**Kick-off: beam position monitor for the quadrupole sections**

The accelerator group needs a beam position monitor: a short, flanged length of vacuum beam pipe that reports where the beam passes horizontally and vertically. It sits inside a quadrupole magnet, where operators now steer blind. We need 20 a year. This is a premium instrument: signal and vacuum come before cost.

**Neighbours (fixed)**
- Pipe flanges at both ends: 69.85 mm across, plain flat faces, 30 mm bore, eight 1/4-28 holes tapped 12 mm deep on a 58.72 mm circle.
- The first neighbour's holes straddle the vertical centre line. The second's may lie at any angle.
- The faces stand 102.5 to 107.5 mm apart, with axes up to 0.2 mm out of line. Neither neighbour can be moved, so the unit goes in from the side.
- Opposite magnet poles are 32 mm apart, at 45 degrees to the horizontal. They run from 27 to 77 mm from the first neighbour's face. Between poles there is room to 45 mm diameter. The magnet closes round the unit after bolting up, and its field must not be disturbed.

**Signal**
- 50 ohm throughout, to SMA cables.
- Each pickup takes at least 5% of the beam's image current in the wall.
- Strongest response between 0.9 and 1.2 GHz.
- A smooth 30 mm bore from face to face.

**Vacuum and loads**
- 10⁻⁶ torr or better, baked at 120 °C.
- One bar from outside, with a safety factor of 3.
- Axial pull on the neighbours' supports: 200 N at most.

**Size and mass**
- No more than 105 mm across, connectors included, cables excluded.
- No more than 0.8 kg, since the neighbours carry it.

Processes and suppliers are open.

**Design reasoning**

## What the magnet and the signal ask for

Two positions need four pickups: left, right, top and bottom. The poles stand at 45° to these, so the pickups can lie in the four spaces between the poles.

A strip electrode shorted at one end responds most strongly when it is a quarter wave long. At 1 GHz that is about 75 mm, longer than the 50 mm poles. The cable connections therefore go before the poles and the short after them.

The main loads are one bar on the wall, the pull of the evacuated adjustable end, and the screws. At an assumed 4 N m, each 1/4 inch screw pulls 4/(0.2 × 0.00635) = 3.15 kN, or 25 kN for eight.

## Choices that set the layout

| Question | Chosen | Alternative, and why it loses |
|---|---|---|
| Pickup | Strip, 70.4 mm from root to pin | A 5.7 mm button covers the same share of the wall, but at 1.07 GHz gives about sin(90° × 5.7/70.4) = 0.13 of the signal |
| Where length adjusts | In the monitor | A separate adjustable piece needs two more flanges of about 0.16 kg each, taking 0.65 kg to 0.97 kg |
| Flexible wall | Edge-welded bellows | A formed bellows moves about a quarter of its length, so 5 mm needs 20 mm. Only 10.6 mm is free at a face-to-face length of 105.8 mm |
| Flange that turns | Two loose halves | A one-piece ring must pass the 48 mm bellows. The bolt holes begin at 52.0 mm diameter, leaving 2 mm of radius for shoulder, clearance and wall |

One end is rigid: fixed flange, tube and electrode spool are welded together. The other end, a small seal flange, floats on the bellows.

## Four strips in a body that must pass the poles

Each strip, or tine, is 5.72 mm wide and 0.89 mm thick, with its inner face on the 15 mm bore radius. It covers 2 × asin(2.86/15) = 22°, or 6.1% of the wall.

The tine lies in a slot 9.12 mm wide with its floor at radius 17.65 mm. That leaves 1.70 mm at each side and 1.76 mm behind. Facing areas give 5.72/1.76 + 2 × 0.89/1.70 = 4.3 of the 377/50 = 7.5 that 50 ohm needs. Fields at the edges are estimated to supply the rest, which reflectometry must confirm.

The slots alone reach 35.3 mm across, so a round body can't pass poles 32 mm apart. The tube is therefore 40.6 mm round with four flats, 31.75 mm across, from 23.2 to 81.1 mm. The wall is 0.875 mm at the middle of each flat. R2 slot corners leave 1.15 mm to the flats, where square ones would leave 0.6 mm.

The tines, the disc that shorts them and a sleeve behind it are one piece. Separate strips would each need setting at the root. Tube and spool are the same steel, so baking leaves the gaps practically unchanged. The spigot centres the spool. There is no key, so gauge pins through the ports set its angle during welding. The sockets at the tube's two ends are only 0.1 mm deeper than what they take, enough for the shoulders to meet first: 0.4 or 0.5 mm would leave a groove in the smooth bore.

Each feedthrough stops on a counterbore floor 19.25 mm from the axis. Its pin's shoulder meets the outside of the tine and sets the tip's height. In the 3.6 mm port, the 1.57 mm pin gives 60 × ln(3.6/1.57) = 49.8 ohm.

## Five millimetres of adjustment in a short space

The bellows has seven folds and works from 101.1 to 108.2 mm face to face. The O-rings stand 0.46 mm proud at each end, so the shortest unit needs 102.0 mm to go in.

Inside it, the 32.5 mm sleeve screens the folds from the beam. It has 1.25 mm of radial clearance in the seal flange's 35 mm bore. It ends at 101.1 mm, where it meets the neighbour before the folds close solid.

The vacuum pull follows from the bellows' mean diameter: π/4 × 41.65² × 0.101 = 138 N.

## Sealing against plain faces

The neighbours have no knife edges, so a normal knife-edge gasket won't work. A fluoroelastomer O-ring seals on a flat face and bears the 120 °C bake. Its 1.78 mm cord in a 1.32 mm groove is squeezed 26%, and metal contact outside the groove stops it there. The groove's inner wall is undercut at 70°, so the ring stays in while the unit is lowered sideways.

## Clamping an end that turns

The halves' ribs lie behind the seal flange's shoulder. Their faces stand 0.03 ± 0.02 mm behind the sealing face, so the ribs clamp first and the rims then land on the neighbour. The screws, at radius 29.4 mm, lie between shoulder edge and rim. The shoulder gets (34.2 − 29.4)/(34.2 − 22.8) = 0.42 of 25 kN, or 10.6 kN. The O-ring needs an estimated 0.6 kN.

The washers reach 1 mm over the bellows' rim. The seal flange's length puts the rear weld 0.53 mm below their seat. Close 6.7 mm holes limit how far the screw heads can float toward the folds.

## Pieces and processes at 20 a year

| Piece | Material | Process | What it asks of the shape |
|---|---|---|---|
| Bore tube | Stainless 316 | Turn and bore; broach slots; mill flats and ports | One slot section right through |
| Electrode spool | Stainless 316 | Rough, stress relieve, finish on a plug, mill tines | Round roots; socket on the tube, as no tool reaches a recess beside the tines |
| Fixed flange | Stainless 316 | Turn both sides, drill, mill flat | Groove wider than its tool |
| Seal flange | Stainless 316 | Turn, groove and neck in one chucking; face the lip | Weld lip as thin as the bellows' plate |
| Split flange half, 2 | Stainless 304 | Turn and drill a ring, then slit it | Gap as wide as the cutter |

Austenitic steel disturbs the magnet little and welds well. The vacuum pieces are electropolished and cleaned before welding. Slots and tines need no dedicated forming dies, which 20 a year would not repay.

Bought: the stainless bellows with end plates, four 50 ohm feedthroughs with SMA jacks, two O-rings 37.82 × 1.78, sixteen 1/4-28 × 3/4 socket head screws and sixteen narrow washers.

## Welding first, rubber last

1. Slide the spool into the tube, set it with four gauge pins, and weld.
2. Weld in the feedthroughs, then spot weld their pins to the tines through the open end.
3. Weld on the fixed flange, lying on its flat with the tube's flats in a V-block.
4. Weld the bellows to the seal flange, then to the spool's rim. Leak test.
5. Fit the O-rings once all is cold.
6. Add the halves, washers and screws from the side. Draw back or leave out the screws until the unit is between its neighbours. Then centre the fixed end with its screws snug: a dial gauge, its foot on the neighbour's rim, reads the step to the flange's rim. Tap the flange until opposite readings differ by no more than 0.07 mm on both diameters at 45°, which miss the flat. Tighten crosswise and read again. Last, turn the halves to the holes and tighten their screws crosswise too.

## Check against the brief

| Target | Verdict |
|---|---|
| Horizontal and vertical position | Four channels; calibration to be tested |
| 50 ohm to SMA | Feedthrough port 49.8 ohm; tines to be tested |
| 5% of image current | Met: 6.1% |
| Peak at 0.9 to 1.2 GHz | Met by calculation: 300/(4 × 70.4) = 1.07 GHz |
| Smooth 30 mm bore | **Missed in part**: beyond the sleeve, the last 1.4 to 6.4 mm over the brief's range is 35 mm bore; the tube's two end joints also leave fitting gaps of 0.1 mm in the wall, the fixed flange's relieved face 0.13 mm at the first neighbour, and the slots 1.7 mm beside each tine and 2.6 mm before its tip. The 35 mm stretch would take a longer sleeve, cut for each site to end 0.6 mm from the neighbour, so that the unit still goes in with its first O-ring 0.46 mm proud: does the buyer want that, or is the stretch acceptable? And are the gaps? |
| Faces 102.5 to 107.5 mm apart | Met: 101.1 to 108.2 mm; 0.5 mm spare for insertion at the short end |
| Axes 0.2 mm out | Clearance met: heads clear the folds by 0.61 mm, less 0.28 mm of float and 0.2 mm of offset; the bellows' sideways flex to be tested |
| Neighbours' holes | Met: the fixed flange's holes straddle the vertical centre line, and the halves turn; screws stand out 10.3 mm at both ends, into 12 mm of thread |
| Magnet poles | Met only if centred when bolted up and straight after welding: 31.75 mm across flats leaves 0.125 mm to each pole, and the 6.7 mm holes allow 0.175 mm of float. The fitter must therefore set the rims of fixed flange and neighbour concentric within 0.05 mm by dial gauge; the 0.075 mm left has to cover 0.025 mm of play in the flange's socket, untrue rims and the welded tube's lean as far as 77 mm from the face, and all have to be measured. 40.6 mm between poles fits; effect on the field to be tested |
| 10⁻⁶ torr, 120 °C bake | To be tested |
| One bar, factor 3 | Tube met: taking the ring force 3.5 mm off the thin wall's middle, 0.1 × 20.3 × 3.5/(0.875²/6) = 56 MPa against a yield of 205, a factor of 3.7. At 120 °C 316 yields at about 170, still a factor of 3.0, and the true offset is smaller. Bellows to be tested |
| 200 N pull | To be tested: 138 N from vacuum, plus the bellows' spring force |
| 105 mm across | Met: 94 mm |
| 0.8 kg | Estimated 0.65 kg; to be weighed |
| Premium cost | Not costed |

These weak spots stay open:

- The sleeve has no contact fingers, so the wall current meets a gap at the bellows end. Its effect on beam and signal must be worked out, and fingers added if it is too great.
- At 101.1 mm each fold has 0.33 mm for 0.2 mm of foil and its weld bead. Nothing stops a fitter pushing it shorter before it is in place: a removable stop has to be added.
- The halves and their screws can fall off until the screws are in the neighbour. The halves need a band to hold them; screws left out until then can't drop.
- Stress in the halves is estimated at 175 MPa, against a yield of 205 for 304, or about 165 at 120 °C, and about 240 MPa at a hole's edge if they stand 0.05 mm back. That would yield, so the torque must come down or the halves take a stronger austenitic steel, and a tightening test confirm it.
- Welding from outside leaves crevices facing the vacuum, so cleaning matters. If the vacuum test shows trapped gas, the spigots need vent grooves.

To the buyer: the model that follows has the short sleeve, and so the 35 mm stretch. Please hold its release until you have answered on that and on the gaps in the wall.

design.py (build123d, millimetres) builds the pieces and their assembly, and ends with product, the parts list, where each made piece names the folder of its shop programs. Its other words: bodies: what moves as one, the first standing still; joins: how the copies of a body hold; joints: a tree, each at 0 in the pose drawn; holds_by: the pair that keeps a setting, or hand, or load; flexible: thin and springy; springs: their two ends; order: each copy with the way it comes from, and how far; show: about six seconds of the product at work; stands: false if it is held, hung or bolted down; mounted: what a wall, door or bench holds; hosted: borne by the machine named in part_of; part_of: the larger machine; yearly: how many are made in a year; spec: the ratings, loads, sizes and flows of such a product.

FILE: design.py
"""Stripline beam position monitor, 30 mm bore. Each piece is built about z, the beam's axis, with y upward; feedthroughs, screws and washers about their own."""
from math import cos, radians, sin, tan

from build123d import *


BORE = 30
FACE_TO_FACE = 105.8
SHORTEST, LONGEST = 101.1, 108.2  # face to face, over the stroke of the bellows
CHANNELS = 4
LEAD_IN = 0.25  # chamfer that clears the root of a mating shoulder

# Both flanges: the beam line's 2.75 inch flange, eight 1/4 inch screws on 2.312 inch
FLANGE_D, FLANGE_T, FLANGE_CHAMFER = 69.85, 7.1, 0.75
BOLTS, BOLT_CIRCLE = 8, 58.72
BOLT_HOLE = 6.7  # close, so that the heads can't float onto the bellows
BOLT_PITCH = 360 / BOLTS

# Face grooves for AS568-029 O-rings
RING_ID, RING_CORD = 37.82, 1.78
GROOVE_OD, GROOVE_DEPTH = 43.2, 1.32
GROOVE_CORNER = 0.4
GROOVE_ID, DOVETAIL = 38.5, 70  # the ring is stretched over this lip, and the undercut wall behind it keeps it in
GROOVE_LIP_R = 0.13  # so that the lip can't nick the ring
LAND_RELIEF = 0.13  # the face inside the groove stands back
GROOVE_TOP_D = GROOVE_ID + 2 * GROOVE_LIP_R * (1 / tan(radians(DOVETAIL / 2)) - 1)  # the lip before it is rounded
GROOVE_ROOT_D = GROOVE_TOP_D - 2 * (GROOVE_DEPTH - LAND_RELIEF) / tan(radians(DOVETAIL))

# Fixed flange
FLAT_HEIGHT = 33
BOSS_D, BOSS_H = 42.6, 0.5  # weld boss
SOCKET_D, SOCKET_DEPTH = 38.1, 0.9  # centres the tube, with 0.1 to spare below its spigot
SPIGOT_D = SOCKET_D - 0.05

# Bore tube, measured from the sealing face of the fixed flange
TUBE_D = 40.6
TUBE_SHOULDER, TUBE_END = FLANGE_T + BOSS_H, 86.6
TUBE_SPIGOT = 0.8
TUBE_START = TUBE_SHOULDER - TUBE_SPIGOT
ACROSS_FLATS, FLATS_FROM, FLATS_TO, FLATS_TURN = 31.75, 23.2, 81.1, 45
SLOT_W, SLOT_FLOOR_R, SLOT_CORNER = 9.12, 17.65, 2
PORT_AT = 14.7
PORT_D, SEAT_D, SEAT_R = 3.6, 5.05, 19.25  # port, and the feedthrough's counterbore with its floor
END_SOCKET_DEPTH = 1.6  # takes the spool's spigot, with 0.1 to spare at the ring that roots the tines

# Electrode spool, measured from the face that meets the tube
TINE_W, TINE_T, TINE_CORNER = 5.72, 0.89, 1.5
TINE_OD = BORE + 2 * TINE_T
TINE_OVERHANG = 5.3  # past the pin
PIN_AT = PORT_AT - TUBE_END
TINE_TIP = PIN_AT - TINE_OVERHANG
TINE_ROOT, ROOT_R, PIN_HOLE = -1.5, 1.5, 1.4
SPOOL_SPIGOT = 1  # on the spool, with its socket in the tube, as no tool reaches a recess beside the tines
STEP_D, DISC_D, STEP_H = 42.6, 46.6, 1
LIP_D, LIP_T = 48, 0.35  # weld lips of spool, bellows and seal flange
DISC_T = 2 * STEP_H + LIP_T
SLEEVE_D = 32.5  # screens the folds from the beam, and clears the seal flange so that this can float
SLEEVE_END = SHORTEST - TUBE_END  # meets the neighbour's face before the folds go solid

# Seal flange, measured back from its sealing face
SEAL_T, SEAL_BORE = 6.25, 35  # its weld to the bellows lies 0.5 below the washers' seat
SHOULDER_D, SHOULDER_T = 46.1, 2.7
NECK_D, NECK_W, LIP_TAPER = 38.9, 2, 20
TAPER_D = LIP_D - 2 * (SEAL_T - SHOULDER_T - NECK_W - LIP_T) / tan(radians(LIP_TAPER))

# Split flange, measured back from its outer face
SPLIT_GAP, RELIEF_D = 3.2, 50
SEAL_PROUD = 0.03  # +-0.02: the halves clamp the seal flange first, and their rims land before they can yield
RECESS_D, RECESS_DEPTH = 46.3, SHOULDER_T - SEAL_PROUD
RIB_BORE, RIB_T = 39.6, 1.45
RELIEF_AT = RECESS_DEPTH + RIB_T + (RELIEF_D - RIB_BORE) / 2 * tan(radians(LIP_TAPER))

# Edge-welded bellows
BELLOWS_AT = TUBE_END + DISC_T
BELLOWS_ID, FOIL, BEAD = 35.3, 0.1, 0.2
FOLDS = 7
FRONT_DISH = 0.6
REAR_DISH = 3  # deep, so that the washers clear the last fold
FOLDS_FROM, FOLDS_TO = BELLOWS_AT + FRONT_DISH, FACE_TO_FACE - SEAL_T - REAR_DISH
FOLD_PITCH = (FOLDS_TO - FOLDS_FROM) / FOLDS

# Feedthrough, measured from the beam's axis
FEED_D, FEED_REACH = 5.2, 47
WELD_END_D, WELD_END_L = 4.93, 3
PIN_TIP_D, PIN_CHAMFER = 1.27, 0.2  # the chamfer leads into the tine's hole
PIN_D = 1.57  # 50 ohm in the empty bore
GLASS_PIN_D, GLASS_L = 0.67, 2  # 50 ohm in the sealing bead, whose glass has a permittivity of 4.1
CONTACT_OD, JACK_BORE, JACK_L = 1.27, 2.2, 4  # 50 ohm with a ring of air between contact and glass
CONTACT_D, CONTACT_DEPTH, CONTACT_SINK = 0.92, 3, 0.2  # the SMA jack's socket contact
CONTACT_TOP, GLASS_TOP = FEED_REACH - CONTACT_SINK, FEED_REACH - JACK_L
GLASS_BOTTOM = GLASS_TOP - GLASS_L

# ASME B18.3 socket head cap screw 1/4-28 x 3/4, tightened crosswise to 4 N m; ASME B18.21.1 narrow washer 1/4
SCREW_D, SCREW_L, SCREW_PITCH = 6.35, 19.05, 25.4 / 28
HEAD_D, HEAD_H, KEY, KEY_DEPTH, SCREW_CHAMFER = 9.5, 6.35, 4.76, 3.5, 0.75
WASHER_D, WASHER_ID, WASHER_T = 12.7, 7.1, 1.6

UP = (Align.CENTER, Align.CENTER, Align.MIN)


def half_section(*corners):
    """A sketch of (diameter, z) corners, to revolve about z."""
    with BuildSketch(Plane.XZ) as section:
        Polygon(*[(d / 2, z) for d, z in corners], align=None)
    return section.sketch


def ring_groove(inward, bore):
    """The section of a half-dovetail O-ring groove and of the relieved land inside it."""
    floor, land = inward * GROOVE_DEPTH, inward * LAND_RELIEF
    section = half_section((bore, 0), (GROOVE_OD, 0), (GROOVE_OD, floor), (GROOVE_ROOT_D, floor), (GROOVE_TOP_D, land), (bore, land))
    groove = section.face().fillet_2d(GROOVE_CORNER, section.vertices().sort_by(Axis.Z, reverse=inward > 0)[:2])
    return groove.fillet_2d(GROOVE_LIP_R, groove.vertices().sort_by_distance((GROOVE_TOP_D / 2, 0, land))[:1])


def bolt_places():
    return PolarLocations(BOLT_CIRCLE / 2, BOLTS, start_angle=BOLT_PITCH / 2, rotate=False)


def radial_planes(z):
    """A plane for each channel: its normal points away from the beam, and its x lies along it."""
    return [Plane((0, 0, z), x_dir=(0, 0, 1), z_dir=(cos(a), sin(a), 0))
            for a in (radians(360 * k / CHANNELS) for k in range(CHANNELS))]


def slot_section():
    """One electrode slot, from the beam's axis outward."""
    with BuildSketch() as slot:
        Circle(SLOT_FLOOR_R)
        Rectangle(TUBE_D, SLOT_W, align=(Align.MIN, Align.CENTER), mode=Mode.INTERSECT)
        fillet(slot.vertices().filter_by(lambda corner: corner.X > BORE / 2), SLOT_CORNER)
    return slot.sketch


def make_fixed_flange():
    with BuildPart() as flange:
        Cylinder(FLANGE_D / 2, FLANGE_T, align=UP)
        chamfer(flange.edges().filter_by(GeomType.CIRCLE), FLANGE_CHAMFER)
        Cylinder(BOSS_D / 2, TUBE_SHOULDER, align=UP)
        split(bisect_by=Plane.ZX.offset(FLAT_HEIGHT), keep=Keep.BOTTOM)
        with Locations((0, 0, TUBE_SHOULDER)):
            CounterBoreHole(BORE / 2, SOCKET_D / 2, SOCKET_DEPTH)
        chamfer(flange.faces().sort_by(Axis.Z)[-1].inner_wires()[0].edges(), LEAD_IN)
        revolve(ring_groove(1, BORE), Axis.Z, mode=Mode.SUBTRACT)
        with bolt_places():
            Hole(BOLT_HOLE / 2)
    return flange.part


def make_bore_tube():
    slot = slot_section()
    with BuildPart() as tube:
        revolve(half_section((0, TUBE_START), (SPIGOT_D, TUBE_START), (SPIGOT_D, TUBE_SHOULDER),
                             (TUBE_D, TUBE_SHOULDER), (TUBE_D, TUBE_END), (SOCKET_D, TUBE_END),
                             (SOCKET_D, TUBE_END - END_SOCKET_DEPTH), (0, TUBE_END - END_SOCKET_DEPTH)), Axis.Z)
        chamfer(tube.faces().sort_by(Axis.Z)[-1].inner_wires()[0].edges(), LEAD_IN)
        with BuildSketch():
            Circle(BORE / 2)
            with PolarLocations(0, CHANNELS):
                add(slot)
        extrude(amount=TUBE_END, mode=Mode.SUBTRACT)
        with BuildSketch(Plane.XY.offset(FLATS_FROM)):  # flats for the magnet's poles
            Circle(TUBE_D)
            Rectangle(ACROSS_FLATS, ACROSS_FLATS, rotation=FLATS_TURN, mode=Mode.SUBTRACT)
        extrude(amount=FLATS_TO - FLATS_FROM, mode=Mode.SUBTRACT)
        with Locations(*radial_planes(PORT_AT)):
            Cylinder(PORT_D / 2, TUBE_D, align=UP, mode=Mode.SUBTRACT)
            with Locations((0, 0, SEAT_R)):
                Cylinder(SEAT_D / 2, TUBE_D, align=UP, mode=Mode.SUBTRACT)
    return tube.part


def make_electrode_spool():
    with BuildSketch() as outline:  # a tine, with its share of the ring at its root
        Rectangle(-TINE_TIP, TINE_W, align=(Align.MAX, Align.CENTER))
        Rectangle(-TINE_ROOT, 2 * TINE_OD, align=(Align.MAX, Align.CENTER))
        fillet(outline.vertices().group_by(Axis.X)[1].sort_by(Axis.Y)[1:3], ROOT_R)
        fillet(outline.vertices().group_by(Axis.X)[0], TINE_CORNER)
        with Locations((PIN_AT, 0)):
            Circle(PIN_HOLE / 2, mode=Mode.SUBTRACT)
    with BuildPart() as spool:
        with BuildSketch(*radial_planes(0)):
            add(outline.sketch)
        extrude(amount=TINE_OD)
        revolve(half_section((BORE, TINE_TIP), (TINE_OD, TINE_TIP), (TINE_OD, 0), (BORE, 0)), Axis.Z, mode=Mode.INTERSECT)
        revolve(half_section((BORE, -SPOOL_SPIGOT), (SPIGOT_D, -SPOOL_SPIGOT), (SPIGOT_D, 0), (STEP_D, 0),
                             (STEP_D, STEP_H), (DISC_D, STEP_H), (DISC_D, 2 * STEP_H), (LIP_D, 2 * STEP_H),
                             (LIP_D, DISC_T), (SLEEVE_D, DISC_T), (SLEEVE_D, SLEEVE_END), (BORE, SLEEVE_END)), Axis.Z)
    return spool.part


def make_seal_flange():
    with BuildPart() as flange:
        revolve(half_section((SEAL_BORE, 0), (SHOULDER_D, 0), (SHOULDER_D, LEAD_IN - SHOULDER_T),
                             (SHOULDER_D - 2 * LEAD_IN, -SHOULDER_T), (NECK_D, -SHOULDER_T),
                             (NECK_D, -SHOULDER_T - NECK_W), (TAPER_D, -SHOULDER_T - NECK_W),
                             (LIP_D, LIP_T - SEAL_T), (LIP_D, -SEAL_T), (SEAL_BORE, -SEAL_T)), Axis.Z)
        revolve(ring_groove(-1, SEAL_BORE), Axis.Z, mode=Mode.SUBTRACT)
    return flange.part


def make_split_flange_half():
    with BuildPart() as half:
        revolve(half_section((RECESS_D, 0), (FLANGE_D, 0), (FLANGE_D, -FLANGE_T), (RELIEF_D, -FLANGE_T),
                             (RELIEF_D, -RELIEF_AT), (RIB_BORE, -RECESS_DEPTH - RIB_T),
                             (RIB_BORE, -RECESS_DEPTH), (RECESS_D, -RECESS_DEPTH)), Axis.Z)
        chamfer(half.edges().filter_by(GeomType.CIRCLE).group_by(SortBy.RADIUS)[-1], FLANGE_CHAMFER)
        with bolt_places():
            Hole(BOLT_HOLE / 2)
        split(bisect_by=Plane.YZ.offset(SPLIT_GAP / 2))
    return half.part


def make_bellows_folds():
    with BuildPart() as folds:
        with BuildSketch(Plane.XZ):
            with BuildLine():
                inner, outer, crest = BELLOWS_ID / 2, (LIP_D - BEAD) / 2, FOLD_PITCH / 2
                Polyline((outer, crest + FOIL), (inner + BEAD, FOLD_PITCH), (inner, FOLD_PITCH), (inner, FOLD_PITCH - FOIL),
                         (outer - BEAD, crest), (inner, FOIL), (inner, 0), (inner + BEAD, 0), (outer, crest - FOIL))
                ThreePointArc((outer, crest - FOIL), (LIP_D / 2, crest), (outer, crest + FOIL))
            fold = make_face()
            with Locations([(0, k * FOLD_PITCH) for k in range(1, FOLDS)]):
                add(fold)
        revolve(axis=Axis.Z)
    return folds.part


def dished_plate(dish):
    with BuildPart() as plate:
        revolve(half_section((LIP_D, 0), (LIP_D, LIP_T), (NECK_D + 2 * LIP_T, LIP_T), (BELLOWS_ID + 2 * BEAD, dish),
                             (BELLOWS_ID, dish), (BELLOWS_ID, dish - LIP_T), (NECK_D, 0)), Axis.Z)
    return plate.part


def make_bellows_front_plate():
    return dished_plate(FRONT_DISH)


def make_bellows_rear_plate():
    return dished_plate(REAR_DISH)


def make_feedthrough_shell():
    with BuildPart() as shell:
        revolve(half_section((PORT_D, SEAT_R), (WELD_END_D, SEAT_R), (WELD_END_D, SEAT_R + WELD_END_L),
                             (FEED_D, SEAT_R + WELD_END_L), (FEED_D, FEED_REACH), (PORT_D, FEED_REACH)), Axis.Z)
    return shell.part


def make_feedthrough_insulator():
    with BuildPart() as insulator:
        revolve(half_section((GLASS_PIN_D, GLASS_BOTTOM), (PORT_D, GLASS_BOTTOM), (PORT_D, FEED_REACH),
                             (CONTACT_D, FEED_REACH), (CONTACT_D, CONTACT_TOP), (JACK_BORE, CONTACT_TOP),
                             (JACK_BORE, GLASS_TOP), (GLASS_PIN_D, GLASS_TOP)), Axis.Z)
    return insulator.part


def make_feedthrough_pin():
    shoulder = TINE_OD / 2
    with BuildPart() as pin:
        revolve(half_section((0, BORE / 2), (PIN_TIP_D, BORE / 2), (PIN_TIP_D, shoulder), (PIN_D, shoulder),
                             (PIN_D, GLASS_BOTTOM), (GLASS_PIN_D, GLASS_BOTTOM), (GLASS_PIN_D, GLASS_TOP),
                             (CONTACT_OD, GLASS_TOP), (CONTACT_OD, CONTACT_TOP), (0, CONTACT_TOP)), Axis.Z)
        chamfer(pin.faces().sort_by(Axis.Z)[0].edges(), PIN_CHAMFER)
        with Locations((0, 0, CONTACT_TOP)):
            Hole(CONTACT_D / 2, CONTACT_DEPTH)
    return pin.part


def make_o_ring():
    with BuildPart() as ring:
        Torus((RING_ID + RING_CORD) / 2, RING_CORD / 2)
    return ring.part


def make_screw():
    with BuildPart() as screw:
        Cylinder(HEAD_D / 2, HEAD_H, align=UP)
        with BuildSketch():
            Circle(SCREW_D / 2)
        extrude(amount=-SCREW_L)
        ends = screw.edges().filter_by(GeomType.CIRCLE).sort_by(Axis.Z)
        chamfer([ends[0], ends[-1]], SCREW_CHAMFER)
        with BuildSketch(Plane.XY.offset(HEAD_H)):
            RegularPolygon(KEY / 2, 6, major_radius=False, rotation=30)
        extrude(amount=-KEY_DEPTH, mode=Mode.SUBTRACT)
    return screw.part


def make_washer():
    with BuildPart() as washer:
        Cylinder(WASHER_D / 2, WASHER_T, align=UP)
        Hole(WASHER_ID / 2)
    return washer.part


AXIS_Z = FEED_REACH
SPLIT_FACE = FACE_TO_FACE - SEAL_PROUD
RING_SINK = GROOVE_DEPTH - RING_CORD / 2


def at(x):
    """On the beam's axis, x from the sealing face of the fixed flange."""
    return Location(Plane((x, 0, AXIS_Z), x_dir=(0, 1, 0), z_dir=(1, 0, 0)))


if __name__ == "__main__":
    half, ring, screw, washer = make_split_flange_half(), make_o_ring(), make_screw(), make_washer()
    shell, insulator, pin = make_feedthrough_shell(), make_feedthrough_insulator(), make_feedthrough_pin()
    ports = [at(0) * Location(plane) for plane in radial_planes(PORT_AT)]
    bolts = ([at(FLANGE_T) * place for place in bolt_places()]
             + [at(SPLIT_FACE - FLANGE_T) * place * Rot(180, 0, 0) for place in bolt_places()])
    assembly = Compound(children=[
        at(0) * make_bore_tube(),  # Bore tube-1
        at(0) * make_fixed_flange(),  # Fixed flange-1
        at(TUBE_END) * make_electrode_spool(),  # Electrode spool-1
        at(BELLOWS_AT) * make_bellows_front_plate(),  # Bellows front plate-1
        at(FOLDS_FROM) * make_bellows_folds(),  # Bellows folds-1
        at(FACE_TO_FACE - SEAL_T) * Rot(180, 0, 0) * make_bellows_rear_plate(),  # Bellows rear plate-1
        at(FACE_TO_FACE) * make_seal_flange(),  # Seal flange-1
        at(SPLIT_FACE) * half,  # Split flange half-1
        at(SPLIT_FACE) * Rot(0, 0, 180) * half,  # Split flange half-2
        at(RING_SINK) * ring,  # O-ring-1
        at(FACE_TO_FACE - RING_SINK) * ring,  # O-ring-2
        *[port * shell for port in ports],  # Feedthrough shell
        *[port * insulator for port in ports],  # Feedthrough insulator
        *[port * pin for port in ports],  # Feedthrough pin
        *[bolt * washer for bolt in bolts],  # Washer
        *[bolt * Pos(0, 0, WASHER_T) * screw for bolt in bolts],  # Screw
    ])


def copies(name, first, last):
    return [f"{name}-{n}" for n in range(first, last + 1)]


def outward(angle, length=1):
    return [0, length * cos(radians(angle)), length * sin(radians(angle))]


BELLOWS = {"bought": "edge-welded bellows 48 x 35.3 with end plates, stainless 347, stroke 7.1 mm",
           "finish": "#d56b00 stainless steel", "material": "stainless steel 316"}
FEEDTHROUGH = "weldable coaxial vacuum feedthrough, SMA jack, 50 ohm, 1500 V, DC to 20 GHz"
STROKE = [SHORTEST - FACE_TO_FACE, LONGEST - FACE_TO_FACE]

product = {
    "name": "Stripline beam position monitor",
    "yearly": 20,
    "part_of": "accelerator beam line",
    "stands": False,
    "mounted": ["Fixed flange-1", *copies("Screw", 1, BOLTS)],  # the fixed end is screwed to its neighbour's tapped flange
    "pieces": {
        "Bore tube": {"folder": "bore_tube", "material": "stainless steel 316", "finish": "#b5f3f3 stainless steel"},
        "Fixed flange": {"folder": "fixed_flange", "material": "stainless steel 316", "finish": "#00968c stainless steel"},
        "Electrode spool": {"folder": "electrode_spool", "material": "stainless steel 316", "finish": "#96a5e1 stainless steel"},
        "Seal flange": {"folder": "seal_flange", "material": "stainless steel 316", "finish": "#1e82c8 stainless steel"},
        "Split flange half": {"folder": "split_flange_half", "finish": "#00968c stainless steel",
                              "material": "stainless steel 304"},
        "Bellows front plate": BELLOWS,
        "Bellows folds": {**BELLOWS, "flexible": True},
        "Bellows rear plate": BELLOWS,
        "Feedthrough shell": {"bought": FEEDTHROUGH, "material": "stainless steel 316", "finish": "#96a5e1 stainless steel"},
        "Feedthrough insulator": {"bought": FEEDTHROUGH, "material": "glass", "finish": "#96a5e1 ceramic"},  # borosilicate
        "Feedthrough pin": {"bought": FEEDTHROUGH, "finish": "#c8a01e stainless steel",
                            "material": "stainless steel 316"},
        "O-ring": {"bought": f"ORING {RING_ID}x{RING_CORD}", "material": "rubber FKM", "finish": "#e6e6e6 rubber"},
        "Washer": {"bought": "narrow flat washer 1/4, ASME B18.21.1, stainless 18-8", "material": "stainless steel 304",
                   "finish": "#e4e4e4 stainless steel"},
        "Screw": {"bought": "socket head cap screw 1/4-28 UNF x 3/4, ASME B18.3, stainless 18-8", "material": "stainless steel 304",
                  "finish": "#e4e4e4 stainless steel", "hosted": True,
                  "threads": [{"male": True, "d": SCREW_D, "pitch": SCREW_PITCH, "from": [0, 0, 0], "to": [0, 0, -SCREW_L]}]},
    },
    "bodies": {
        "body": ["Bore tube-1"],
        "loose end": ["Seal flange-1", "Bellows rear plate-1", "O-ring-2"],
        "split flange": [*copies("Split flange half", 1, 2), *copies("Washer", BOLTS + 1, 2 * BOLTS),
                         *copies("Screw", BOLTS + 1, 2 * BOLTS)],
    },
    "joins": [
        ["Electrode spool-1", "Bore tube-1", "weld"],  # TIG, all round from outside, on polished and cleaned pieces
        ["Fixed flange-1", "Bore tube-1", "weld"],
        *[[shell, "Bore tube-1", "weld"] for shell in copies("Feedthrough shell", 1, CHANNELS)],
        *[[pin, "Electrode spool-1", "weld"] for pin in copies("Feedthrough pin", 1, CHANNELS)],  # spot welds
        ["Bellows front plate-1", "Electrode spool-1", "weld"],  # micro-TIG edge welds, lip to lip
        ["Bellows rear plate-1", "Seal flange-1", "weld"],
        ["O-ring-1", "Fixed flange-1", "snap"],  # over the lip of the half dovetail
        ["O-ring-2", "Seal flange-1", "snap"],
    ],

    "joints": [
        # No guide: the bellows flexes, also 0.2 sideways and a little in angle, and the neighbour ends its travel
        {"name": "length", "type": "slide", "on": "body", "moves": "loose end",
         "at": [FACE_TO_FACE, 0, AXIS_Z], "axis": [1, 0, 0], "range": STROKE},
        # Two loose halves, turned by hand with their screws to the neighbour's holes; only once these screws are
        # tight in the neighbour do the ribs clamp the seal flange's shoulder
        {"name": "clocking", "type": "hinge", "on": "loose end", "moves": "split flange",
         "at": [FACE_TO_FACE - SHOULDER_T, 0, AXIS_Z], "axis": [1, 0, 0], "holds_by": ["Split flange half-1", "Seal flange-1"]},
    ],
    "springs": [{"copy": "Bellows folds-1", "from": ["body", [FOLDS_FROM, 0, AXIS_Z]],
                 "to": ["loose end", [FOLDS_TO, 0, AXIS_Z]]}],

    "order": [  # all welds first; the pins are spot welded through the open end, before the fixed flange
        {"put": ["Bore tube-1"]},
        # Clocked by four gauge pins through the ports and the tines' holes, which stay in until the seam is cold
        {"put": ["Electrode spool-1"], "from": [1, 0, 0], "travel": 80},
        *[{"put": [f"Feedthrough {part}-{k + 1}" for part in ("shell", "insulator", "pin")],
           "from": outward(360 * k / CHANNELS), "travel": 10} for k in range(CHANNELS)],
        # Clocked on a plate: the flange lies on its flat, and the tube's flats in a V-block
        {"put": ["Fixed flange-1"], "from": [-1, 0, 0], "travel": 10},
        # A band clamp holds each pair of lips flush for tacking
        {"group": "bellows end", "steps": [
            {"put": ["Seal flange-1"]},
            {"put": ["Bellows front plate-1", "Bellows folds-1", "Bellows rear plate-1"], "from": [-1, 0, 0], "travel": 10}]},
        {"put": ["@bellows end"], "from": [1, 0, 0], "travel": 20},
        {"put": ["O-ring-1"], "from": [-1, 0, 0], "travel": 5},
        {"put": ["O-ring-2"], "from": [1, 0, 0], "travel": 5},
        {"put": ["Split flange half-1"], "from": [0, 1, 0], "travel": 30},
        {"put": ["Split flange half-2"], "from": [0, -1, 0], "travel": 30},
        *[step for k in range(BOLTS) for step in (  # beside the bellows, each washer goes in from the side before its screw
            {"put": [f"Washer-{k + 1}"], "path": [[2, 0, 0], outward((k + 0.5) * BOLT_PITCH, 30)]},
            {"put": [f"Screw-{k + 1}"], "path": [[25, 0, 0], outward((k + 0.5) * BOLT_PITCH, 30)]},
            {"put": [f"Washer-{BOLTS + k + 1}"], "path": [outward((k + 0.5) * BOLT_PITCH, 30)]},
            {"put": [f"Screw-{BOLTS + k + 1}"], "path": [[-25, 0, 0], outward((k + 0.5) * BOLT_PITCH, 30)]})],
    ],
    "show": [
        {"move": {"length": STROKE[0]}, "seconds": 1.5},
        {"move": {"clocking": BOLT_PITCH}, "seconds": 1.5},
        {"move": {"length": STROKE[1]}, "seconds": 1.5},
        {"move": {"length": 0, "clocking": 0}, "seconds": 1.5},
    ],
    "spec": {
        "size": [None, 2 * FEED_REACH, 2 * FEED_REACH],
        "mates": [["Fixed flange-1", f"PCD {BOLT_CIRCLE}"]],
        "flows": [{"of": "vacuum", "bar": 1, "in": [1, 0, AXIS_Z], "out": [FACE_TO_FACE - 1, 0, AXIS_Z], "bore": BORE}],
        "loads": [
            {"in": "Bore tube-1", "bar": 1},  # the air presses from outside
            {"on": "Electrode spool-1", "newtons": 140, "way": [1, 0, 0]},  # the evacuated bellows pulls its ends together
            {"on": "Bore tube-1", "newtons": 250, "way": [0, 0, -1]},  # a fitter leans on it
        ],
    },
}
